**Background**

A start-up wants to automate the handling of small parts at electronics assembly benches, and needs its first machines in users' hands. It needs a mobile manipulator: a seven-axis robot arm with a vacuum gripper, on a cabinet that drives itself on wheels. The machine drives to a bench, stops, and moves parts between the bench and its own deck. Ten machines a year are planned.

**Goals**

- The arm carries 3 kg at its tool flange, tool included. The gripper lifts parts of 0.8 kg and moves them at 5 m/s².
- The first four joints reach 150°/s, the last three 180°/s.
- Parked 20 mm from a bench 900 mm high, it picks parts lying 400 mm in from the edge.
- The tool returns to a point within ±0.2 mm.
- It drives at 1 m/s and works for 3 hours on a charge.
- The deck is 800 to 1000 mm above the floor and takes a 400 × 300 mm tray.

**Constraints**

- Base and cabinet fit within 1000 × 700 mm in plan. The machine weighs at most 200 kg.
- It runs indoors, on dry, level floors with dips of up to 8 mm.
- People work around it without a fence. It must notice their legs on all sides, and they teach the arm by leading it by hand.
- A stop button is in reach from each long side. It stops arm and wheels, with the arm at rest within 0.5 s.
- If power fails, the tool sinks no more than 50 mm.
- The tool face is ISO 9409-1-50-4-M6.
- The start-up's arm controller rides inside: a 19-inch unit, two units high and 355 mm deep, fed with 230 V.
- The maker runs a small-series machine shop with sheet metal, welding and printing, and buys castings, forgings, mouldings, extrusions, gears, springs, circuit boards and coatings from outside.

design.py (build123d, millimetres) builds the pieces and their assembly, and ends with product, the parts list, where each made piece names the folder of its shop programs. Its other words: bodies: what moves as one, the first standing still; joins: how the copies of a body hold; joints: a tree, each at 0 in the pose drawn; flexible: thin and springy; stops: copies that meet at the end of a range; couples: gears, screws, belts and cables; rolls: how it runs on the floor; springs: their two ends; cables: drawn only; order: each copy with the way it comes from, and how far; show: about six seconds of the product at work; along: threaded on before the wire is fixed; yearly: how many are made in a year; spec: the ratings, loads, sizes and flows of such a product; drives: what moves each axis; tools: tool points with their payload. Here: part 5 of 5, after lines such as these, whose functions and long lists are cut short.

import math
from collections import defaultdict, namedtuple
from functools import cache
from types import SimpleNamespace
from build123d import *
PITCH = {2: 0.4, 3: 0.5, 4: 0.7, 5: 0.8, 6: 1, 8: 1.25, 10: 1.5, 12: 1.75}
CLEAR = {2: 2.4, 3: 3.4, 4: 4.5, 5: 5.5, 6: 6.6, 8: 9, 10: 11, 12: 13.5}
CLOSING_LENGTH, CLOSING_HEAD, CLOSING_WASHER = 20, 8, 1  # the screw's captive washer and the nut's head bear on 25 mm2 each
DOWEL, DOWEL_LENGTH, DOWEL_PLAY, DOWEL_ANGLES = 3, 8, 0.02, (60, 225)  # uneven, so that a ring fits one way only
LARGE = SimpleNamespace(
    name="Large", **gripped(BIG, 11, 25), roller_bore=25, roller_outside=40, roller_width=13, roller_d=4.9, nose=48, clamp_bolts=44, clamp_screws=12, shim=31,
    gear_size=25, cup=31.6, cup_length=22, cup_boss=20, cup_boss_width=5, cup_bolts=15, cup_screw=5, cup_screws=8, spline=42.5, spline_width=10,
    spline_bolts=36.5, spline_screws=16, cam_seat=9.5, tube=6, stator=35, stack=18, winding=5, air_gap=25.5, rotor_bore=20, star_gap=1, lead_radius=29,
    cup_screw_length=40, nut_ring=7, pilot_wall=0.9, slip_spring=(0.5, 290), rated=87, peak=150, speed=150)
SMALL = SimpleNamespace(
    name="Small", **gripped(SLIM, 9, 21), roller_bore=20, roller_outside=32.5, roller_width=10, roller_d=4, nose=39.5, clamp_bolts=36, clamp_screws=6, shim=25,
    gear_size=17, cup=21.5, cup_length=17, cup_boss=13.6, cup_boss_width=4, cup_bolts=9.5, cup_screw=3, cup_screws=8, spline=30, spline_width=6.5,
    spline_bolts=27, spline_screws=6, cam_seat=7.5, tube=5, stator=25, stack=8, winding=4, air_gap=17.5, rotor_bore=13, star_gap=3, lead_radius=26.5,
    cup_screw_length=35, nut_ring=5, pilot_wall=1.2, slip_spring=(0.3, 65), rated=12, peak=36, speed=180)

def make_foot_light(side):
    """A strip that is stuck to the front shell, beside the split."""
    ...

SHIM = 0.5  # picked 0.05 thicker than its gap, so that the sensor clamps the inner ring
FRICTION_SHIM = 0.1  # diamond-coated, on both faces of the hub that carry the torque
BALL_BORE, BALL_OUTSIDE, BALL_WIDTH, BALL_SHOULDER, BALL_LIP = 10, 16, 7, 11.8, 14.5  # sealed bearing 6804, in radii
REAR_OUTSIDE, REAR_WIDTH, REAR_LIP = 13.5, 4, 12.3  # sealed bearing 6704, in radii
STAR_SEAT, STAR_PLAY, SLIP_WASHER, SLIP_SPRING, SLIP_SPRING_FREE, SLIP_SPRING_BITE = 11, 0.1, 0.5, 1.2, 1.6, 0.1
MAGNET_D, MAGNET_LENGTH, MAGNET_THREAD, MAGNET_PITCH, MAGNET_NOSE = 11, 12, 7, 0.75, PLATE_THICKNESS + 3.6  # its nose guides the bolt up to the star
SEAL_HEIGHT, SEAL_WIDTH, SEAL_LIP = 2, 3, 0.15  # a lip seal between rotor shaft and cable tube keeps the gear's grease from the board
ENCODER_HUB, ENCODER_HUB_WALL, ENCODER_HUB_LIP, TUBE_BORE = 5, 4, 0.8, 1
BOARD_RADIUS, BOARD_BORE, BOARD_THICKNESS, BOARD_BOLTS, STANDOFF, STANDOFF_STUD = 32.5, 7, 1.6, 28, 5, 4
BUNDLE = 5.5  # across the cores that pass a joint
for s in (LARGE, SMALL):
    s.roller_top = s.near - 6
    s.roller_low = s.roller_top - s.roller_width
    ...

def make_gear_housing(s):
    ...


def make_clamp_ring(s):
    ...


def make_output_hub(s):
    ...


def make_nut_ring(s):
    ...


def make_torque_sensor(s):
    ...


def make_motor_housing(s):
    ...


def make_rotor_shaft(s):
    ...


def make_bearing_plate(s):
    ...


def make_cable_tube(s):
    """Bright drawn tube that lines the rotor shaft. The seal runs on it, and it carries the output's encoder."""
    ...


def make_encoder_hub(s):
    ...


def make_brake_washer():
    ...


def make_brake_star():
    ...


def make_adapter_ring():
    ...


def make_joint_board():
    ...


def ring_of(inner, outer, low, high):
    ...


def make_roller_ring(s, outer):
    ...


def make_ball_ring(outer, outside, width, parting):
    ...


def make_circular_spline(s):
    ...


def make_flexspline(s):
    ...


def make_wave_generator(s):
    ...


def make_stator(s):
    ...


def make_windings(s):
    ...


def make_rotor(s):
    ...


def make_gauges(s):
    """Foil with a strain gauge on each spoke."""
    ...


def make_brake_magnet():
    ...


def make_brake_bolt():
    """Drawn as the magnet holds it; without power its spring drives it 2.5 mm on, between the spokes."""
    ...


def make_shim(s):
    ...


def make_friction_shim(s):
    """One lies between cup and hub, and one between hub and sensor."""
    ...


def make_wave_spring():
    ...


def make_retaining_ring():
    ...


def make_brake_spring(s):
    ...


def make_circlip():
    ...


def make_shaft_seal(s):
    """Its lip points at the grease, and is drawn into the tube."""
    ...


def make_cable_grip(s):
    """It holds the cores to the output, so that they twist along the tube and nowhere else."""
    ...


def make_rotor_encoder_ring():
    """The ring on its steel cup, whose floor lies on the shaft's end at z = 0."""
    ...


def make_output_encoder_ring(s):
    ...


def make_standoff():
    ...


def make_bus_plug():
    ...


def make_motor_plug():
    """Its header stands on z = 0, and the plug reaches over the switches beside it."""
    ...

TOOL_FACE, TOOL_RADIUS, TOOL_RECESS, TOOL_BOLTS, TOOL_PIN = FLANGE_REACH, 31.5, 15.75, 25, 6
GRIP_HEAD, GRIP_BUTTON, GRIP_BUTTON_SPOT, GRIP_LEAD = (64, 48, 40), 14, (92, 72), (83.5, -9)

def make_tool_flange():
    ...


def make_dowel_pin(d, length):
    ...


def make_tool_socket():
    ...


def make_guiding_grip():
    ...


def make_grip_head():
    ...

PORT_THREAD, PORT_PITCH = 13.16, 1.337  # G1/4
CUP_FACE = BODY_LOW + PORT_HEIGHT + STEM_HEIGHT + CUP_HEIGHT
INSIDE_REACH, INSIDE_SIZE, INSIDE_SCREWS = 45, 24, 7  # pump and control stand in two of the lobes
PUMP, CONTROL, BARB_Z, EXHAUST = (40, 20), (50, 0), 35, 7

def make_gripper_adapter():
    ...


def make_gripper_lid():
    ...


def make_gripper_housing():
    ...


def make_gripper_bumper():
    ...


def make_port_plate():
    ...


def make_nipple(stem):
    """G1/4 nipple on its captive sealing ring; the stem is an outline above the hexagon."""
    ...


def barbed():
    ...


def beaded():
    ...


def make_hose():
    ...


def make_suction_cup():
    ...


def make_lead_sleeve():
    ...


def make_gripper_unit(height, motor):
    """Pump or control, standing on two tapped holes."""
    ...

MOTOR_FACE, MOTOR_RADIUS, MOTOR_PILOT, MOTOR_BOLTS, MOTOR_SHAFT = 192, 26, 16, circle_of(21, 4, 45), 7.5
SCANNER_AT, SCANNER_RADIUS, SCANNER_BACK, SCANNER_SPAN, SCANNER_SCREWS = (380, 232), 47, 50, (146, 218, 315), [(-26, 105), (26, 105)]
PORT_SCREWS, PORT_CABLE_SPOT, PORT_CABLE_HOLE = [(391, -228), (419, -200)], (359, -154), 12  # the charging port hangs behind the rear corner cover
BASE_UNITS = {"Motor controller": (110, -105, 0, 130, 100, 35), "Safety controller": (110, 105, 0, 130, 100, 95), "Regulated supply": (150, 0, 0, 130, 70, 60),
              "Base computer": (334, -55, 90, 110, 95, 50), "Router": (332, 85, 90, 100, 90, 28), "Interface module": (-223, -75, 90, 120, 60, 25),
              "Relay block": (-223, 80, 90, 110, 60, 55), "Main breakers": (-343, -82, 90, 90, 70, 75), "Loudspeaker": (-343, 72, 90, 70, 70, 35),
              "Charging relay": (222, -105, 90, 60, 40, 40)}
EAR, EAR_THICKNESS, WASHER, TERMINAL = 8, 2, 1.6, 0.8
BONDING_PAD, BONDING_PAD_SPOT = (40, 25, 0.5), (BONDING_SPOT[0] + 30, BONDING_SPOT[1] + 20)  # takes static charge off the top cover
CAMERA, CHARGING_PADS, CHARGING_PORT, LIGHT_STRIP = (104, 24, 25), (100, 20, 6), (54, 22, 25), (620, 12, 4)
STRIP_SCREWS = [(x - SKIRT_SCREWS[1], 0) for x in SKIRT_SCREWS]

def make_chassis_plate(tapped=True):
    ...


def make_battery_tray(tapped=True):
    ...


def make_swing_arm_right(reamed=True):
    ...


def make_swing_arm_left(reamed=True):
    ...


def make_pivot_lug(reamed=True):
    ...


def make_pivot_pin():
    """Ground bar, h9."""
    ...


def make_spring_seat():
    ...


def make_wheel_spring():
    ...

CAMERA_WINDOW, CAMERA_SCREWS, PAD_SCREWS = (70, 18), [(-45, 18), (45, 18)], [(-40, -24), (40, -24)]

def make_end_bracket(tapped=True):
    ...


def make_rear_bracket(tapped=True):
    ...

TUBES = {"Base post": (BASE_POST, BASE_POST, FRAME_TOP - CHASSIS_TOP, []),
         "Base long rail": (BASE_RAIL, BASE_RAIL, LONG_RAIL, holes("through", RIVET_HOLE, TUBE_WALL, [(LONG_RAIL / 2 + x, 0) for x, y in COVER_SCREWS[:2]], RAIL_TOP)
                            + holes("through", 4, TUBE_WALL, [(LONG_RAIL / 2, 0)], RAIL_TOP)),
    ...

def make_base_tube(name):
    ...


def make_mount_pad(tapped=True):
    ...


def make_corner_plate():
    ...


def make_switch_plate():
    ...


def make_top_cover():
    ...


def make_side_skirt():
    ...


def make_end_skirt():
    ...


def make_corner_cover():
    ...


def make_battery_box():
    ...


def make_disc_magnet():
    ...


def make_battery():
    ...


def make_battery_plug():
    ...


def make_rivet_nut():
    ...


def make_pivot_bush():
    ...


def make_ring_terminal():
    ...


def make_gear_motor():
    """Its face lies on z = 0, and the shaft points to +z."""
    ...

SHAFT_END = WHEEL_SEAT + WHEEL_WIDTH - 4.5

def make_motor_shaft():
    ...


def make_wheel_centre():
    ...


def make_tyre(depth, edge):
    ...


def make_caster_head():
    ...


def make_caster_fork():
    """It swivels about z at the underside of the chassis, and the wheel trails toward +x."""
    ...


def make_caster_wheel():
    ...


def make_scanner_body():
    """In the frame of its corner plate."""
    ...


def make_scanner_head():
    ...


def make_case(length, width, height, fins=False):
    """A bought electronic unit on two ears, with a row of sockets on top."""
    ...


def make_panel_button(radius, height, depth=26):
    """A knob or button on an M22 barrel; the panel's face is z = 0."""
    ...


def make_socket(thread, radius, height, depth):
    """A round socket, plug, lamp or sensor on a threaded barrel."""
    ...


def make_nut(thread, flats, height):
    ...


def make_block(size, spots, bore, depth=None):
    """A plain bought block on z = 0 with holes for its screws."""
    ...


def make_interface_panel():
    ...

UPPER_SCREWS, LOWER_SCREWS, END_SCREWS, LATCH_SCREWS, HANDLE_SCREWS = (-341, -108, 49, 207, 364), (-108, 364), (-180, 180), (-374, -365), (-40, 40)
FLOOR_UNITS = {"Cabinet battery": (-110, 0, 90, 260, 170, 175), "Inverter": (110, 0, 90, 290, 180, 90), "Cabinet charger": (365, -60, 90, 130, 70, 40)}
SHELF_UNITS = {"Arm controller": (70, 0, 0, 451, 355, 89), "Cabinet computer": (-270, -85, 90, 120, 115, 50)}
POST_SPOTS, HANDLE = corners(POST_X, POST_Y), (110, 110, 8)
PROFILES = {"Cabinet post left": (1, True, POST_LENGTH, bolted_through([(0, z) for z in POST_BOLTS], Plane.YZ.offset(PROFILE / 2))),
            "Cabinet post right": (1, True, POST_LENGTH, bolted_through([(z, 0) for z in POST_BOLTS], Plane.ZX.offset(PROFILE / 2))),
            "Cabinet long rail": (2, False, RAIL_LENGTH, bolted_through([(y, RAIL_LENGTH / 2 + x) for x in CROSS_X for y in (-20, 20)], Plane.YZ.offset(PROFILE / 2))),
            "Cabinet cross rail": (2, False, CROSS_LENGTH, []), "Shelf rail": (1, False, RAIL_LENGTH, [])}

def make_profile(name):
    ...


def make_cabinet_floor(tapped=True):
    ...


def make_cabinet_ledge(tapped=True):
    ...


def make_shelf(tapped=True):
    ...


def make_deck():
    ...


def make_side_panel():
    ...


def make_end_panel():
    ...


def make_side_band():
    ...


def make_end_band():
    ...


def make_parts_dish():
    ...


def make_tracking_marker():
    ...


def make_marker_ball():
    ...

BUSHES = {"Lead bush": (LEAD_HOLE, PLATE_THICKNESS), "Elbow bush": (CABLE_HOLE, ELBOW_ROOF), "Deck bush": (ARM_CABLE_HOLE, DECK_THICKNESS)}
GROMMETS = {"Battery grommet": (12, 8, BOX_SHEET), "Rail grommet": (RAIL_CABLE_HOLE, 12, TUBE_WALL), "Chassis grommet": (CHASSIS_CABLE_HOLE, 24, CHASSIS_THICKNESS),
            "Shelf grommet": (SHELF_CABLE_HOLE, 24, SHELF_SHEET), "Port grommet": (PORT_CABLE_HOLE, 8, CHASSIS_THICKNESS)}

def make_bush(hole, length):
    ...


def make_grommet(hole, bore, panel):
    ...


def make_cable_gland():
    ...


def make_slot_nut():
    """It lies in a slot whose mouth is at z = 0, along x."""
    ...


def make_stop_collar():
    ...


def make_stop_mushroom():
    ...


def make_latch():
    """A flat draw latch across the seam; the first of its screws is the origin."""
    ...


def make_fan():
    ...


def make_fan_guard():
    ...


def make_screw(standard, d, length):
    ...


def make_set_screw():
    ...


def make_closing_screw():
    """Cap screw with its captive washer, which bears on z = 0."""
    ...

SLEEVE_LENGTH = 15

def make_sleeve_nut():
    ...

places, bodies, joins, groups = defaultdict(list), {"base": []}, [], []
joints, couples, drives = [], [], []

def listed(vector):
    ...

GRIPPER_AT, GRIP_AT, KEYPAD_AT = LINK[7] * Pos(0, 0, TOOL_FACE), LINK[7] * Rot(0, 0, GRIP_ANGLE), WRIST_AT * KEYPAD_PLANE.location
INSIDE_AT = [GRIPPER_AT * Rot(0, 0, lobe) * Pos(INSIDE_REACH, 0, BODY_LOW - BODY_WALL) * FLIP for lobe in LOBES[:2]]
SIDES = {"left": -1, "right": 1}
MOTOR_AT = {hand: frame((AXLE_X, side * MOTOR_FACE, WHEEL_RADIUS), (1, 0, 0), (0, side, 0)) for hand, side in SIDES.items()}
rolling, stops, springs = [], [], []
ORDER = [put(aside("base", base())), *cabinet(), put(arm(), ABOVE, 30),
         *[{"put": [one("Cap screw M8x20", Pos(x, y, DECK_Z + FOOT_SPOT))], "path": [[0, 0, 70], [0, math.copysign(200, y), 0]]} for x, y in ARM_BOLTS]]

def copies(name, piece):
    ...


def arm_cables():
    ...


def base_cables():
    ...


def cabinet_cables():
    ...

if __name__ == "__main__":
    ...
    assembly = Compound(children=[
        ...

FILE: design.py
        *copies("Large wave generator", make_wave_generator(LARGE)),  # Large wave generator
        *copies("Large stator", make_stator(LARGE)),  # Large stator
        *copies("Large windings", make_windings(LARGE)),  # Large windings
        *copies("Large rotor", make_rotor(LARGE)),  # Large rotor
        *copies("Large roller bearing outer ring", make_roller_ring(LARGE, True)),  # Large roller bearing outer ring
        *copies("Large roller bearing inner ring", make_roller_ring(LARGE, False)),  # Large roller bearing inner ring
        *copies("Large shim", make_shim(LARGE)),  # Large shim
        *copies("Large friction shim", make_friction_shim(LARGE)),  # Large friction shim
        *copies("Large strain gauges", make_gauges(LARGE)),  # Large strain gauges
        *copies("Large output encoder ring", make_output_encoder_ring(LARGE)),  # Large output encoder ring
        *copies("Large encoder hub", make_encoder_hub(LARGE)),  # Large encoder hub
        *copies("Large shaft seal", make_shaft_seal(LARGE)),  # Large shaft seal
        *copies("Large cable grip", make_cable_grip(LARGE)),  # Large cable grip
        *copies("Large brake spring", make_brake_spring(LARGE)),  # Large brake spring
        *copies("Small gear housing", make_gear_housing(SMALL)),  # Small gear housing
        *copies("Small clamp ring", make_clamp_ring(SMALL)),  # Small clamp ring
        *copies("Small output hub", make_output_hub(SMALL)),  # Small output hub
        *copies("Small nut ring", make_nut_ring(SMALL)),  # Small nut ring
        *copies("Small torque sensor", make_torque_sensor(SMALL)),  # Small torque sensor
        *copies("Small motor housing", make_motor_housing(SMALL)),  # Small motor housing
        *copies("Small rotor shaft", make_rotor_shaft(SMALL)),  # Small rotor shaft
        *copies("Small bearing plate", make_bearing_plate(SMALL)),  # Small bearing plate
        *copies("Small cable tube", make_cable_tube(SMALL)),  # Small cable tube
        *copies("Small circular spline", make_circular_spline(SMALL)),  # Small circular spline
        *copies("Small flexspline", make_flexspline(SMALL)),  # Small flexspline
        *copies("Small wave generator", make_wave_generator(SMALL)),  # Small wave generator
        *copies("Small stator", make_stator(SMALL)),  # Small stator
        *copies("Small windings", make_windings(SMALL)),  # Small windings
        *copies("Small rotor", make_rotor(SMALL)),  # Small rotor
        *copies("Small roller bearing outer ring", make_roller_ring(SMALL, True)),  # Small roller bearing outer ring
        *copies("Small roller bearing inner ring", make_roller_ring(SMALL, False)),  # Small roller bearing inner ring
        *copies("Small shim", make_shim(SMALL)),  # Small shim
        *copies("Small friction shim", make_friction_shim(SMALL)),  # Small friction shim
        *copies("Small strain gauges", make_gauges(SMALL)),  # Small strain gauges
        *copies("Small output encoder ring", make_output_encoder_ring(SMALL)),  # Small output encoder ring
        *copies("Small encoder hub", make_encoder_hub(SMALL)),  # Small encoder hub
        *copies("Small shaft seal", make_shaft_seal(SMALL)),  # Small shaft seal
        *copies("Small cable grip", make_cable_grip(SMALL)),  # Small cable grip
        *copies("Small brake spring", make_brake_spring(SMALL)),  # Small brake spring
        *copies("Rotor bearing outer ring", make_ball_ring(True, BALL_OUTSIDE, BALL_WIDTH, 12)),  # Rotor bearing outer ring
        *copies("Rotor bearing inner ring", make_ball_ring(False, BALL_OUTSIDE, BALL_WIDTH, 12)),  # Rotor bearing inner ring
        *copies("Rear bearing outer ring", make_ball_ring(True, REAR_OUTSIDE, REAR_WIDTH, 11.5)),  # Rear bearing outer ring
        *copies("Rear bearing inner ring", make_ball_ring(False, REAR_OUTSIDE, REAR_WIDTH, 11.5)),  # Rear bearing inner ring
        *copies("Wave spring", make_wave_spring()),  # Wave spring
        *copies("Rotor encoder ring", make_rotor_encoder_ring()),  # Rotor encoder ring
        *copies("Brake star", make_brake_star()),  # Brake star
        *copies("Brake washer", make_brake_washer()),  # Brake washer
        *copies("Circlip", make_circlip()),  # Circlip
        *copies("Retaining ring", make_retaining_ring()),  # Retaining ring
        *copies("Brake magnet", make_brake_magnet()),  # Brake magnet
        *copies("Brake bolt", make_brake_bolt()),  # Brake bolt
        *copies("Standoff", make_standoff()),  # Standoff
        *copies("Joint board", make_joint_board()),  # Joint board
        *copies("Bus plug", make_bus_plug()),  # Bus plug
        *copies("Motor plug", make_motor_plug()),  # Motor plug
        *copies("Set screw", make_set_screw()),  # Set screw
        *copies("Ring dowel", make_dowel_pin(DOWEL, DOWEL_LENGTH)),  # Ring dowel
        *copies("Adapter ring", make_adapter_ring()),  # Adapter ring
        *copies("Sleeve nut", make_sleeve_nut()),  # Sleeve nut
        *copies("Closing screw", make_closing_screw()),  # Closing screw
        *copies("Tool flange", make_tool_flange()),  # Tool flange
        *copies("Guiding grip", make_guiding_grip()),  # Guiding grip
        *copies("Grip head", make_grip_head()),  # Grip head
        *copies("Dowel pin", make_dowel_pin(TOOL_PIN, 10)),  # Dowel pin
        *copies("Gripper adapter", make_gripper_adapter()),  # Gripper adapter
        *copies("Gripper lid", make_gripper_lid()),  # Gripper lid
        *copies("Gripper housing", make_gripper_housing()),  # Gripper housing
        *copies("Gripper bumper", make_gripper_bumper()),  # Gripper bumper
        *copies("Port plate", make_port_plate()),  # Port plate
        *copies("Suction cup", make_suction_cup()),  # Suction cup
        *copies("Grip button", make_socket(GRIP_BUTTON - 2, GRIP_BUTTON / 2, 2, 7)),  # Grip button
        *copies("Hose nipple", make_nipple(barbed())),  # Hose nipple
        *copies("Cup nipple", make_nipple(beaded())),  # Cup nipple
        *copies("Vacuum pump", make_gripper_unit(*PUMP)),  # Vacuum pump
        *copies("Hose", make_hose()),  # Hose
        *copies("Gripper control", make_gripper_unit(*CONTROL)),  # Gripper control
        *copies("Tool socket", make_tool_socket()),  # Tool socket
        *copies("Lead sleeve", make_lead_sleeve()),  # Lead sleeve
        *copies("Foot light left", make_foot_light(-1)),  # Foot light left
        *copies("Foot light right", make_foot_light(1)),  # Foot light right
        *copies("Foot lamp", make_socket(8, 5.5, 3, 12)),  # Foot lamp
        *copies("Stop socket", make_socket(12, 7.5, 22, 12)),  # Stop socket
        *copies("Enable socket", make_socket(16, 11, 5, 12)),  # Enable socket
        *copies("Network socket", make_socket(16, 11, 8, 12)),  # Network socket
        *copies("Chassis plate", make_chassis_plate()),  # Chassis plate
        *copies("Battery tray", make_battery_tray()),  # Battery tray
        *copies("Swing arm left", make_swing_arm_left()),  # Swing arm left
        *copies("Swing arm right", make_swing_arm_right()),  # Swing arm right
        *copies("Pivot lug", make_pivot_lug()),  # Pivot lug
        *copies("Pivot pin", make_pivot_pin()),  # Pivot pin
        *copies("Pivot bush", make_pivot_bush()),  # Pivot bush
        *copies("Spring seat", make_spring_seat()),  # Spring seat
        *copies("Wheel spring", make_wheel_spring()),  # Wheel spring
        *copies("Rivet nut", make_rivet_nut()),  # Rivet nut
        *copies("Ring terminal", make_ring_terminal()),  # Ring terminal
        *copies("Cable gland", make_cable_gland()),  # Cable gland
        *copies("End bracket", make_end_bracket()),  # End bracket
        *copies("Rear bracket", make_rear_bracket()),  # Rear bracket
        *copies("Mount pad", make_mount_pad()),  # Mount pad
        *copies("Corner plate", make_corner_plate()),  # Corner plate
        *copies("Switch plate", make_switch_plate()),  # Switch plate
        *copies("Top cover", make_top_cover()),  # Top cover
        *copies("Side skirt", make_side_skirt()),  # Side skirt
        *copies("End skirt", make_end_skirt()),  # End skirt
        *copies("Corner cover", make_corner_cover()),  # Corner cover
        *copies("Cover magnet", make_disc_magnet()),  # Cover magnet
        *copies("Battery box", make_battery_box()),  # Battery box
        *copies("Battery", make_battery()),  # Battery
        *copies("Battery plug", make_battery_plug()),  # Battery plug
        *copies("Gear motor", make_gear_motor()),  # Gear motor
        *copies("Motor shaft", make_motor_shaft()),  # Motor shaft
        *copies("Base post", make_base_tube("Base post")),  # Base post
        *copies("Base long rail", make_base_tube("Base long rail")),  # Base long rail
        *copies("Base cross rail", make_base_tube("Base cross rail")),  # Base cross rail
        *copies("Base side rail", make_base_tube("Base side rail")),  # Base side rail
        *copies("Drive wheel", make_wheel_centre()),  # Drive wheel
        *copies("Drive tyre", make_tyre(12, 4)),  # Drive tyre
        *copies("Large washer", ring_of(3.2, 9, 0, WASHER)),  # Large washer
        *copies("Lock nut", make_nut(3, 5.5, 4)),  # Lock nut
        *copies("Caster head", make_caster_head()),  # Caster head
        *copies("Caster fork", make_caster_fork()),  # Caster fork
        *copies("Caster wheel", make_caster_wheel()),  # Caster wheel
        *copies("Scanner head", make_scanner_head()),  # Scanner head
        *copies("Interface panel", make_interface_panel()),  # Interface panel
        *copies("Caster tyre", make_tyre(13, 10)),  # Caster tyre
        *copies("Scanner", make_scanner_body()),  # Scanner
        *copies("Sonar", make_socket(12, 8, 14, 20)),  # Sonar
        *copies("Sonar nut", make_nut(12, 17, 4)),  # Sonar nut
        *copies("Panel nut", make_nut(22, 27, 5)),  # Panel nut
        *copies("Depth camera", make_block(CAMERA, [(x, 0) for x, z in CAMERA_SCREWS], 4, 8)),  # Depth camera
        *copies("Charging pads", make_block(CHARGING_PADS, [(x, 0) for x, z in PAD_SCREWS], CLEAR[4])),  # Charging pads
        *copies("Charging port", make_block(CHARGING_PORT, [(side * math.dist(*PORT_SCREWS) / 2, 0) for side in (-1, 1)], CLEAR[4])),  # Charging port
        *copies("Light strip", make_block(LIGHT_STRIP, STRIP_SCREWS, CLEAR[4])),  # Light strip
        *copies("Battery disconnect", make_panel_button(15.5, 22)),  # Battery disconnect
        *copies("Cabinet isolator", make_panel_button(15.5, 22)),  # Cabinet isolator
        *copies("Brake release switch", make_panel_button(14, 14)),  # Brake release switch
        *copies("Power button", make_panel_button(14, 8)),  # Power button
        *copies("Reset button", make_panel_button(14, 8)),  # Reset button
        *copies("Motor controller", make_case(*BASE_UNITS["Motor controller"][3:])),  # Motor controller
        *copies("Safety controller", make_case(*BASE_UNITS["Safety controller"][3:])),  # Safety controller
        *copies("Regulated supply", make_case(*BASE_UNITS["Regulated supply"][3:])),  # Regulated supply
        *copies("Base computer", make_case(*BASE_UNITS["Base computer"][3:])),  # Base computer
        *copies("Router", make_case(*BASE_UNITS["Router"][3:])),  # Router
        *copies("Interface module", make_case(*BASE_UNITS["Interface module"][3:])),  # Interface module
        *copies("Relay block", make_case(*BASE_UNITS["Relay block"][3:])),  # Relay block
        *copies("Charging relay", make_case(*BASE_UNITS["Charging relay"][3:])),  # Charging relay
        *copies("Main breakers", make_case(*BASE_UNITS["Main breakers"][3:])),  # Main breakers
        *copies("Loudspeaker", make_case(*BASE_UNITS["Loudspeaker"][3:])),  # Loudspeaker
        *copies("Cabinet battery", make_case(*FLOOR_UNITS["Cabinet battery"][3:])),  # Cabinet battery
        *copies("Inverter", make_case(*FLOOR_UNITS["Inverter"][3:])),  # Inverter
        *copies("Cabinet charger", make_case(*FLOOR_UNITS["Cabinet charger"][3:])),  # Cabinet charger
        *copies("Arm controller", make_case(*SHELF_UNITS["Arm controller"][3:])),  # Arm controller
        *copies("Cabinet computer", make_case(*SHELF_UNITS["Cabinet computer"][3:])),  # Cabinet computer
        *copies("Cabinet post left", make_profile("Cabinet post left")),  # Cabinet post left
        *copies("Cabinet post right", make_profile("Cabinet post right")),  # Cabinet post right
        *copies("Cabinet long rail", make_profile("Cabinet long rail")),  # Cabinet long rail
        *copies("Cabinet cross rail", make_profile("Cabinet cross rail")),  # Cabinet cross rail
        *copies("Shelf rail", make_profile("Shelf rail")),  # Shelf rail
        *copies("Cabinet floor", make_cabinet_floor()),  # Cabinet floor
        *copies("Cabinet ledge", make_cabinet_ledge()),  # Cabinet ledge
        *copies("Shelf", make_shelf()),  # Shelf
        *copies("Deck", make_deck()),  # Deck
        *copies("Side panel", make_side_panel()),  # Side panel
        *copies("End panel", make_end_panel()),  # End panel
        *copies("Side band", make_side_band()),  # Side band
        *copies("End band", make_end_band()),  # End band
        *copies("Parts dish", make_parts_dish()),  # Parts dish
        *copies("Tracking marker", make_tracking_marker()),  # Tracking marker
        *copies("Marker ball", make_marker_ball()),  # Marker ball
        *copies("Slot nut", make_slot_nut()),  # Slot nut
        *copies("Stop mushroom", make_stop_mushroom()),  # Stop mushroom
        *copies("Latch", make_latch()),  # Latch
        *copies("Fan", make_fan()),  # Fan
        *copies("Fan guard", make_fan_guard()),  # Fan guard
        *copies("Lead bush", make_bush(*BUSHES["Lead bush"])),  # Lead bush
        *copies("Elbow bush", make_bush(*BUSHES["Elbow bush"])),  # Elbow bush
        *copies("Deck bush", make_bush(*BUSHES["Deck bush"])),  # Deck bush
        *copies("Battery grommet", make_grommet(*GROMMETS["Battery grommet"])),  # Battery grommet
        *copies("Rail grommet", make_grommet(*GROMMETS["Rail grommet"])),  # Rail grommet
        *copies("Chassis grommet", make_grommet(*GROMMETS["Chassis grommet"])),  # Chassis grommet
        *copies("Shelf grommet", make_grommet(*GROMMETS["Shelf grommet"])),  # Shelf grommet
        *copies("Port grommet", make_grommet(*GROMMETS["Port grommet"])),  # Port grommet
        *copies("Bonding pad", make_block(BONDING_PAD, [], 0)),  # Bonding pad
        *copies("Stop button", make_stop_collar()),  # Stop button
        *copies("Pull handle", make_block(HANDLE, [(x, 0) for x in HANDLE_SCREWS], CLEAR[4])),  # Pull handle
        *copies("Tapping screw", make_screw("TAPPING", 2.9, 9.5)),  # Tapping screw
        *copies("Black screw M3x6", make_screw("ISO7380", 3, 6)),  # Black screw M3x6
        *copies("Black screw M4x8", make_screw("ISO7380", 4, 8)),  # Black screw M4x8
        *copies("Black screw M4x16", make_screw("ISO7380", 4, 16)),  # Black screw M4x16
        *copies("Black screw M4x20", make_screw("ISO7380", 4, 20)),  # Black screw M4x20
        *copies("Button screw M3x8", make_screw("ISO7380", 3, 8)),  # Button screw M3x8
        *copies("Button screw M4x8", make_screw("ISO7380", 4, 8)),  # Button screw M4x8
        *copies("Button screw M4x10", make_screw("ISO7380", 4, 10)),  # Button screw M4x10
        *copies("Button screw M4x12", make_screw("ISO7380", 4, 12)),  # Button screw M4x12
        *copies("Button screw M4x16", make_screw("ISO7380", 4, 16)),  # Button screw M4x16
        *copies("Button screw M4x20", make_screw("ISO7380", 4, 20)),  # Button screw M4x20
        *copies("Button screw M5x10", make_screw("ISO7380", 5, 10)),  # Button screw M5x10
        *copies("Button screw M5x12", make_screw("ISO7380", 5, 12)),  # Button screw M5x12
        *copies("Button screw M6x12", make_screw("ISO7380", 6, 12)),  # Button screw M6x12
        *copies("Button screw M8x16", make_screw("ISO7380", 8, 16)),  # Button screw M8x16
        *copies("Button screw M8x40", make_screw("ISO7380", 8, 40)),  # Button screw M8x40
        *copies("Cap screw M2x6", make_screw("ISO4762", 2, 6)),  # Cap screw M2x6
        *copies("Cap screw M3x5", make_screw("ISO4762", 3, 5)),  # Cap screw M3x5
        *copies("Cap screw M3x8", make_screw("ISO4762", 3, 8)),  # Cap screw M3x8
        *copies("Cap screw M3x10", make_screw("ISO4762", 3, 10)),  # Cap screw M3x10
        *copies("Cap screw M3x12", make_screw("ISO4762", 3, 12)),  # Cap screw M3x12
        *copies("Cap screw M3x20", make_screw("ISO4762", 3, 20)),  # Cap screw M3x20
        *copies("Cap screw M3x25", make_screw("ISO4762", 3, 25)),  # Cap screw M3x25
        *copies("Cap screw M3x30", make_screw("ISO4762", 3, 30)),  # Cap screw M3x30
        *copies("Cap screw M3x35", make_screw("ISO4762", 3, 35)),  # Cap screw M3x35
        *copies("Cap screw M4x6", make_screw("ISO4762", 4, 6)),  # Cap screw M4x6
        *copies("Cap screw M4x8", make_screw("ISO4762", 4, 8)),  # Cap screw M4x8
        *copies("Cap screw M4x10", make_screw("ISO4762", 4, 10)),  # Cap screw M4x10
        *copies("Cap screw M4x12", make_screw("ISO4762", 4, 12)),  # Cap screw M4x12
        *copies("Cap screw M4x30", make_screw("ISO4762", 4, 30)),  # Cap screw M4x30
        *copies("Cap screw M5x10", make_screw("ISO4762", 5, 10)),  # Cap screw M5x10
        *copies("Cap screw M5x12", make_screw("ISO4762", 5, 12)),  # Cap screw M5x12
        *copies("Cap screw M5x40", make_screw("ISO4762", 5, 40)),  # Cap screw M5x40
        *copies("Cap screw M6x12", make_screw("ISO4762", 6, 12)),  # Cap screw M6x12
        *copies("Cap screw M8x20", make_screw("ISO4762", 8, 20)),  # Cap screw M8x20
        *copies("Cap screw M10x16", make_screw("ISO4762", 10, 16)),  # Cap screw M10x16
        *copies("Cap screw M12x20", make_screw("ISO4762", 12, 20)),  # Cap screw M12x20
        *copies("Countersunk screw M5x20", make_screw("ISO10642", 5, 20)),  # Countersunk screw M5x20
        *copies("Countersunk screw M8x25", make_screw("ISO10642", 8, 25)),  # Countersunk screw M8x25
    ])

WHITE, DARK, BLACK, SKIRT_GREY = "#f1f0ea paint", "#3a3b3e plastic", "#1c1e22 paint", "#55585f plastic"
CASTING, BAR, STRONG_BAR, SHEET, STEEL_PLATE, EXTRUSION = "aluminium A356", "aluminium 6061-T6", "aluminium 7075-T6", "aluminium 5052-H32", "mild steel S235", "aluminium 6063-T6"


def made(material, finish, *names):
    return {name: {"folder": name.lower().replace(" ", "_"), "material": material, "finish": finish} for name in names}


def bought(sold_as, material, finish, grams, *threads):
    return {"bought": sold_as, "material": material, "finish": finish, "grams": grams, **({"threads": list(threads)} if threads else {})}


def thread(male, d, start, end, spot=(0, 0), pitch=None):
    return {"male": male, "d": d, "pitch": pitch or PITCH[d], "from": [*spot, start], "to": [*spot, end]}


def drive_pieces(s, motor, gear, roller, grams):
    own = lambda *names: [f"{s.name} {name}" for name in names]
    stator, rotor = motor + ", stator with its coils", motor + ", rotor with its magnets"
    sold = {"stator": (stator, "steel"), "windings": (stator, "copper"), "rotor": (rotor, "steel"),
            "circular spline": (gear, "steel"), "flexspline": (gear, "steel"), "wave generator": (gear, "steel"),
            "roller bearing outer ring": (roller, "steel"), "roller bearing inner ring": (roller, "steel")}
    tube, (strip, newtons) = 2 * s.tube, s.slip_spring
    return {**made(BAR, "aluminium", *own("gear housing", "clamp ring", "motor housing", "bearing plate", "encoder hub")), **made("stainless steel 304", "steel", *own("cable tube")),
            **made(STRONG_BAR, "aluminium", *own("output hub", "torque sensor", "rotor shaft")), **made("steel C45", "steel", *own("nut ring")),
            **{f"{s.name} {name}": bought(sold_as, material, material, weight) for (name, (sold_as, material)), weight in zip(sold.items(), grams)},
            f"{s.name} strain gauges": bought(f"torque sensor foil, full bridge of 350 ohm strain gauges, {2 * s.recess - 5:g} mm", "polyimide", "#c98a2b plastic", 1),
            f"{s.name} shim": bought(f"shim ring {2 * s.roller_bore} x {2 * s.shim} x {SHIM}, steel, DIN 988", "steel", "steel", 0.16 * s.roller_bore),
            f"{s.name} friction shim": bought(f"diamond-coated friction shim, {2 * s.cup_boss - 0.2:g} mm, {FRICTION_SHIM} thick, with {s.cup_screws} holes for M{s.cup_screw}",
                                              "steel", "steel", 0.0015 * s.cup_boss ** 2),
            f"{s.name} brake spring": {**bought(f"wave spring washer 22.5 x 30 x {strip}, four waves, free height {SLIP_SPRING_FREE}, {newtons} N at {SLIP_SPRING}",
                                                "spring steel", "steel", 2.4 * strip), "flexible": True},
            f"{s.name} shaft seal": bought(f"lip seal G {tube} x {tube + 2 * SEAL_HEIGHT} x {SEAL_WIDTH}, for grease", "rubber NBR", "black rubber", 0.5),
            f"{s.name} cable grip": bought(f"split rubber cord grip for a {tube - 2 * TUBE_BORE} mm hole, {BUNDLE} mm bundle", "rubber", "black rubber", 0.5),
            f"{s.name} output encoder ring": bought(f"nonius encoder ring {tube + ENCODER_HUB_WALL} x 29 x 1, {NONIUS}", "ferrite", "black", 2)}


NONIUS, REAR_BEARING = "two tracks of 32 and 31 pole pairs", "sealed ball bearing 6704, 20 x 27 x 4"
SCREW_STANDARDS = {"Cap": "ISO4762", "Button": "ISO7380", "Black": "ISO7380", "Countersunk": "ISO10642"}
CASTER, GEAR_MOTOR = "swivel caster 125 x 32, bolt hole M12, 100 kg", "planetary gear motor 52 mm, 24 V 250 W, 20 to 1, with encoder and brake"
SCANNER, STOP = "safety laser scanner, 270 degrees, 24 V 6 W", "emergency stop button 22 mm, two break contacts, 24 V 6 A"
BRAKE, DISCONNECT = "pull magnet 11 x 12 with sprung bolt, 24 V 2 W", "rotary disconnect switch 22 mm, 24 V 63 A"
ELECTRONICS = {"Motor controller": ("motor controller, two channels, 24 V, 2 x 30 A in the motors, supply current limited to 30 A", 450), "Safety controller": ("safety controller 24 V 5 W", 500),
               "Regulated supply": ("DC converter 24 V to 24 V, 10 A", 650), "Base computer": ("small computer 24 V 40 W", 600), "Router": ("wireless router 24 V 7 W", 200),
               "Interface module": ("interface module with gyroscope and light driver, 24 V 3 W", 150), "Relay block": ("safety contactor block 24 V 80 A", 600),
               "Charging relay": ("charging relay 24 V 30 A, normally open, with charger detection", 120),
               "Main breakers": ("circuit breaker block, 32 A and 3 x 10 A, with return terminal", 520), "Loudspeaker": ("loudspeaker with amplifier, 24 V 5 W", 150),
               "Cabinet battery": ("lithium iron phosphate battery 24 V 50 Ah with protection board, thermistor and fuse", 11000),
               "Inverter": ("sine inverter 24 V to 230 V, 1000 W, with fuse, residual current breaker and a fused 24 V outlet", 4500), "Cabinet charger": ("DC charger 24 V to 29 V, 5 A, with fuse", 450),
               "Arm controller": ("arm controller, 19 inch, 230 V in, 48 V 600 W and 24 V 2 A out, with timed safe stop and brake chopper", 7000),
               "Cabinet computer": ("small computer 24 V 60 W", 650)}
BARREL = lambda d, pitch, length: thread(True, d, 0, -length, pitch=pitch)

product = {
    "name": "Seven-axis arm on a wheeled cabinet",
    "yearly": 10,
    "pieces": {
        **made(CASTING, WHITE, "Foot front shell", "Foot rear shell", "Shoulder shell left", "Shoulder shell right", "Elbow shell", "Elbow cover",
               "Forearm shell left", "Forearm shell right", "Wrist shell", "Wrist cover"),
        **made("PA12", DARK, "Elbow cap", "Forearm bumper", "Wrist cap", "Gripper bumper", "Tracking marker"),
        **made("PA12", "#f1f0ea plastic", "Elbow disc", "Forearm panel", "Wrist plate", "Guiding grip"),
        **made("PA12", "#17181a plastic", "Grip head", "Corner cover"),
        **made("PA12", "#8d898a plastic", "Gripper lid", "Gripper housing"),
        **drive_pieces(LARGE, "frameless motor 70 x 18, 48 V, 1.25 N m", "strain wave reducer, hollow high-torque cup set 25, 100 to 1, 87 N m rated, 204 N m peak, flatted bore", "sealed crossed roller bearing 50 x 80 x 13",
                       (160.6, 110, 112.5, 200, 80, 140, 157, 113)),
        **drive_pieces(SMALL, "frameless motor 50 x 8, 48 V, 0.25 N m", "strain wave reducer, hollow short cup set 17, 100 to 1, flatted bore", "sealed crossed roller bearing 40 x 65 x 10",
                       (39.6, 43, 32.5, 75, 30, 45, 83, 62)),
        **made("spring steel", "steel", "Brake star"),
        **made("phosphor bronze", "bronze", "Brake washer"),
        **made("spring steel", "zinc steel", "Wheel spring"),
        **made("stainless steel 303", "steel", "Pivot pin"),
        **made("FR4", "green", "Joint board"),
        **made(BAR, "aluminium", "Adapter ring", "Tool flange", "Gripper adapter", "Port plate", "Spring seat", "Deck"),
        **made(STEEL_PLATE, BLACK, "Chassis plate", "Battery tray", "Pivot lug", "Swing arm left", "Swing arm right", "End bracket", "Rear bracket", "Mount pad", "Corner plate",
               "Switch plate", *TUBES),
        **made("ABS", SKIRT_GREY, "Top cover", "Side skirt", "End skirt"),
        **made(SHEET, "aluminium", "Battery box", "Cabinet floor", "Shelf"),
        **made(SHEET, BLACK, "Cabinet ledge", "Side panel", "End panel"),
        **made(SHEET, "#1d2160 paint", "Side band", "End band"),
        **made(EXTRUSION, "aluminium", *PROFILES),
        **made("acetal (POM)", "white plastic", "Parts dish"),
        **{name: {"bought": f"{SCREW_STANDARDS[name.split()[0]]} {name.split()[-1]}", **({"finish": "blackened steel"} if "Black" in name else {})}
           for name in places if " screw M" in name},
        **{name: bought(sold_as, "aluminium", "#4b4e54 paint", grams) for name, (sold_as, grams) in ELECTRONICS.items()},
        "Rotor bearing outer ring": {"bought": "BEARING 6804"},
        "Rotor bearing inner ring": {"bought": "BEARING 6804"},
        "Tapping screw": {"bought": "TAPPING 2.9x9.5"},
        "Lock nut": {"bought": "ISO10511 M3"},
        "Cable gland": {"bought": "GLAND M12", "finish": "black plastic"},
        "Dowel pin": {"bought": "ISO2338 6x10"},
        "Ring dowel": {"bought": "ISO2338 3x8"},
        "Set screw": {"bought": "ISO4026 M3x4"},
        "Cover magnet": {"bought": "MAGNET 10x3"},
        "Rear bearing outer ring": bought(REAR_BEARING, "steel", "steel", 3.5),
        "Rear bearing inner ring": bought(REAR_BEARING, "steel", "steel", 2.5),
        "Wave spring": bought("wave spring washer for a 27 mm bearing, free height 2", "spring steel", "steel", 0.3),
        "Circlip": {**bought("external circlip 22 x 1.2, DIN 471", "spring steel", "blackened steel", 1.5), "flexible": True},
        "Retaining ring": {**bought("internal spiral retaining ring 32 x 1.15, without lugs, for groove 33.7 x 1.3", "spring steel", "steel", 2.7), "flexible": True},
        "Rotor encoder ring": bought(f"nonius encoder ring 14 x 29 on a steel cup for a 20 mm shaft, {NONIUS}", "ferrite", "black", 4),
        "Brake magnet": bought(BRAKE, "steel", "zinc steel", 10, thread(True, MAGNET_THREAD, 0, MAGNET_NOSE, pitch=MAGNET_PITCH)),
        "Brake bolt": bought(BRAKE, "steel", "steel", 1),
        "Standoff": bought("hexagon standoff M3 x 5, male and female", "brass", "brass", 1, thread(True, 3, 0, -STANDOFF_STUD), thread(False, 3, STANDOFF, 0.8)),
        "Bus plug": bought("keyed angle plug with strain relief and its header, two poles for 48 V 16 A and six for signals", "PA6", "black plastic", 3),
        "Motor plug": bought("keyed flat plug with its header, three poles, 48 V 15 A", "PA6", "black plastic", 1),
        "Sleeve nut": bought("sleeve nut M4 x 15, socket head 8", "steel", "zinc steel", 2.5, thread(False, 4, -SLEEVE_LENGTH, -2)),
        "Closing screw": bought("socket cap screw M4 x 20 with captive washer 8 x 1, ISO 10644", "steel", "zinc steel", 3, thread(True, 4, 0, CLOSING_WASHER - CLOSING_LENGTH)),
        "Keypad": bought("membrane keypad 66 mm, nine keys on two resistor ladders, 3.3 V", "PC", DARK, 12),
        "Grip button": bought("push button 12 mm, 24 V", "PC", DARK, 3),
        "Tool socket": bought("M8 flange socket with angle plug, eight poles", "brass", "black plastic", 12),
        "Lead sleeve": {**bought("rubber bend sleeve for a 4 mm cable, 6 mm hole", "rubber", "black rubber", 1), "flexible": True},
        **{f"Foot light {hand}": bought("self-adhesive LED strip 6 x 50, 24 V 0.5 W", "silicone", "white plastic", 1) for hand in SIDES},
        "Foot lamp": bought("signal lamp M8, 24 V", "PC", "white plastic", 4, BARREL(8, 1, 12)),
        "Stop socket": bought("M12 panel socket with plug, four poles", "brass", "nickel", 25, BARREL(12, 1, 12)),
        "Enable socket": bought("M16 panel socket, four poles", "brass", "black plastic", 20, BARREL(16, 1.5, 12)),
        "Network socket": bought("M16 panel socket, eight poles", "brass", "black plastic", 22, BARREL(16, 1.5, 12)),
        **{name: bought(sold_as, "PA6", "black plastic", grams, *[thread(False, 3, 0, 6, (0, side * INSIDE_SCREWS)) for side in (-1, 1)]) for name, sold_as, grams in
           (("Vacuum pump", "diaphragm vacuum pump with vent valve and vacuum switch, 24 V 8 W, 12 l/min", 145), ("Gripper control", "pump and valve driver, 24 V 1 A", 40))},
        "Hose": {**bought("polyurethane hose 4 x 6", "TPU", "clear", 1), "flexible": True},

        **{name: bought(f"{name.lower()} G1/4 with captive sealing ring", "aluminium", "aluminium", 7, BARREL(PORT_THREAD, PORT_PITCH, 7)) for name in ("Hose nipple", "Cup nipple")},
        "Suction cup": bought("bellows suction cup 30 mm", "rubber NBR", "#12935a rubber", 5),
        "Battery": bought("lithium NMC battery 24 V 40 Ah with protection board, thermistor and fuse", "ABS", "black plastic", 8500),
        "Battery plug": bought("two-pole battery plug, 75 A", "PC", "blue plastic", 70),
        **{name: {**bought(f"rubber grommet for a {hole} mm hole, {hole} x {bore}, {panel} mm panel", "rubber", "black rubber", hole / 8), "flexible": True}
           for name, (hole, bore, panel) in GROMMETS.items()},
        "Rivet nut": bought("blind rivet nut M4, flat head, sheet 0.5-3, steel", "steel", "zinc steel", 1.4, thread(False, 4, -5.5, -10)),
        "Ring terminal": bought("earth lug M4 for 2.5 mm2", "copper", "tin", 0.8),
        "Bonding pad": bought("self-adhesive copper bonding pad with a plug tab", "copper", "copper", 4),
        "Pivot bush": bought("flanged plain bush 12 x 14 x 9, flange 20, plastic", "PA6", "dark grey plastic", 0.8),
        **{name: bought(f"cable bush for a {hole} mm hole, {length} long", "PA6", "black plastic", 0.5) for name, (hole, length) in BUSHES.items()},
        "Gear motor": bought(GEAR_MOTOR, "steel", "black paint", 1900, *[thread(False, 5, 0, -10, spot) for spot in MOTOR_BOLTS]),
        "Motor shaft": bought(GEAR_MOTOR, "steel", "steel", 90, thread(False, 6, SHAFT_END, SHAFT_END - 14)),
        "Drive wheel": bought("drive wheel 125 x 32, keyed bore 15", "aluminium", "aluminium", 370),
        "Drive tyre": bought("drive wheel 125 x 32, keyed bore 15", "polyurethane", "#2a86c8 plastic", 160),
        "Large washer": bought("large washer M6, ISO 7093", "steel", "zinc steel", 3),
        "Caster head": bought(CASTER, "steel", "zinc steel", 150, thread(False, 12, 0, -16)),
        "Caster fork": bought(CASTER, "PA6", "#2b2c2f plastic", 250),
        "Caster wheel": bought(CASTER, "PA6", "#2b2c2f plastic", 200),
        "Caster tyre": bought(CASTER, "TPE", "#77767a rubber", 150),
        "Scanner": bought(SCANNER, "aluminium", "yellow paint", 900, *[thread(False, 5, 0, 8, spot) for spot in SCANNER_SCREWS]),
        "Scanner head": bought(SCANNER, "PC", "#101012 plastic", 300),
        "Sonar": bought("ultrasonic sensor M12, 24 V", "brass", "#45464a plastic", 20, BARREL(12, 1, 20)),
        "Sonar nut": bought("sensor nut M12 x 1", "brass", "nickel", 4, thread(False, 12, 0, 4, pitch=1)),
        "Panel nut": bought("panel nut M22 x 1.5", "PA6", "black plastic", 2, thread(False, 22, 0, 5, pitch=1.5)),
        **{name: bought(sold_as, "PA6", finish, 45, BARREL(22, 1.5, 26)) for name, sold_as, finish in
           (("Battery disconnect", DISCONNECT, "red plastic"), ("Cabinet isolator", DISCONNECT, "red plastic"), ("Brake release switch", "rotary switch 22 mm, 24 V", "black plastic"),
            ("Power button", "push button 22 mm, 24 V", "blue plastic"), ("Reset button", "push button 22 mm, 24 V", "yellow plastic"))},
        "Depth camera": bought("depth camera, 5 V 3 W", "aluminium", "black paint", 75, *[thread(False, 4, 0, 8, (x, 0)) for x, z in CAMERA_SCREWS]),
        "Charging pads": bought("docking contact block, 24 V 25 A", "PA6", "black plastic", 60),
        "Charging port": bought("charging socket, 24 V 10 A", "PA6", "#101012 plastic", 50),
        "Light strip": bought("LED light bar 620 mm, 24 V 6 W", "PC", "#b466e0 plastic", 40),
        "Interface panel": bought("socket plate with antenna: 24 V 10 A, stop circuit, network", "aluminium", "black paint", 120),
        "Stop button": bought(STOP, "PA6", "#2b2c2f plastic", 45, BARREL(22, 1.5, 30)),
        "Stop mushroom": bought(STOP, "PA6", "#c8202a plastic", 12),
        "Slot nut": bought("slot nut M5 for slot 8", "steel", "zinc steel", 8, thread(False, 5, -2, -10.5)),
        "Latch": bought("flat draw latch 65 mm", "steel", "#6d6f72 paint", 25),
        "Pull handle": bought("pull plate 110 mm", "PA6", "#17181a plastic", 90),
        "Marker ball": bought("reflective marker ball 11 mm", "PS", "#a9a6a3 plastic", 1),
        "Fan guard": bought("stamped finger guard for a 92 mm fan", "steel", "chrome", 20),
        "Fan": bought("fan 92 x 25, 24 V 2 W", "PBT", "black plastic", 90)},
    "bodies": bodies,
    "joins": joins,
    "joints": joints,
    "stops": stops,
    "springs": springs,
    "couples": couples,
    "drives": drives,
    # The arm is rated 3 kg at its flange, tool included. The cup holds 24 N, which is good for parts of 0.8 kg at 5 m/s2 with a safety factor of 2.
    "tools": [{"on": "Tool flange-1", "at": listed(GRIPPER_AT.position), "payload_kg": 3}],
    "rolls": {"along": [1, 0, 0], "wheels": rolling},
    # Battery and traction circuits, the wheel motors and the arm's 48 V have a red and a black core. Every other cable holds all the cores of its circuit.
    # Base battery, 24 V, in 10 mm2: plug 75 A, disconnect 63 A, 32 A breaker, contactors 80 A, motor controller. That draws 21 A at the motors' rated
    #   power and limits itself to 30 A. Each wheel motor has two cores of 4 mm2 for its 30 A peak, and a cable for encoder and brake.
    # Three 10 A breakers, in 1.5 mm2: the regulated supply, the interface panel, and charging. The port goes straight to that breaker; the docking pads
    #   go through the charging relay, which the interface module closes only while a charger's voltage is on them.
    # Regulated supply, 24 V 10 A: computer, router, safety controller (both scanners, reset button, contactors) and interface module (sonars,
    #   light strips, loudspeaker, power button). The camera takes 5 V 1 A from the computer.
    # Data: scanners, camera, interface module and motor controller go to the base's computer; the router joins that, the safety controller and,
    #   through the interface panel, the cabinet's computer, which commands the arm controller.
    # Cabinet battery, 24 V 50 A, in 10 mm2: isolator 63 A, then the inverter, 230 V 4 A, which feeds the arm controller and is earthed to the cabinet's
    #   floor. Computer and fan hang on the inverter's 24 V outlet. The cabinet's charger fills this battery from the interface panel, at 5 A, while docked.
    # Arm controller, 48 V 12.5 A in 1.5 mm2 and 24 V 2 A: the bus runs from board to board through the hollow shafts, on plugs for 16 A. Its signal cable
    #   holds 24 V, the CAN FD pair (5 Mbit/s, ended in the controller and on the last board), STOP, ENABLE and GUIDE.
    #   Each board has the bridge for its motor, the switch for its brake magnet, the amplifier for its gauges and the readers of both encoder rings.
    #   The first also takes the foot's stop socket, and the last the keypad. The foot's lamps, enable and network sockets have cables to the controller.
    # Tool rail, 24 V 1 A from the arm controller: the grip's buttons, which switch it onto ENABLE and GUIDE, and the tool socket, then the gripper's
    #   control, which drives pump and valve.
    # Both stop buttons and the foot's stop socket open STOP. The boards brake their motors to rest in 0.3 s and let the bolts fall; after 0.5 s the
    #   controller's safe timer drops the 48 V. If that fails while the arm moves, the brake stars slip. Through the interface panel the buttons also
    #   open the safety controller, whose contactors cut the wheel motors.
    "cables": arm_cables() + base_cables() + cabinet_cables(),
    "order": groups + ORDER,
    "show": [{"move": {"caster 3": 90, "caster 4": -35, "roll": 40}, "seconds": 0.3}, {"move": {"roll": 400}, "seconds": 0.9},
             *[{"move": {f"J{k}": angle for k, angle in enumerate(angles, 1)}, "seconds": seconds} for angles, seconds in
               (((-5, 43, -21, 31, -19, 11, -60), 0.9), ((-4, 62, -21, 33, -17, 28, -60), 0.6), ((-5, 43, -21, 31, -19, 11, -60), 0.6),
                ((61, 55, 17, 34, -40, 15, -170), 1.4), ((0, 0, 0, 0, 0, 0, 0), 1.4))]],
    "spec": {"grams": 165000, "volts": 24, "loads": [{"on": "Suction cup-1", "newtons": 8}], "mates": [["Tool flange-1", "PCD 50"], ["Port plate-1", "G1/4"]],
             "flows": [{"of": "air", "bar": 0.8, "in": listed((GRIPPER_AT * Pos(0, 0, CUP_FACE - 3)).position), "out": listed((INSIDE_AT[0] * Pos(0, 0, -1.5)).position), "bore": 2.5}]},
}
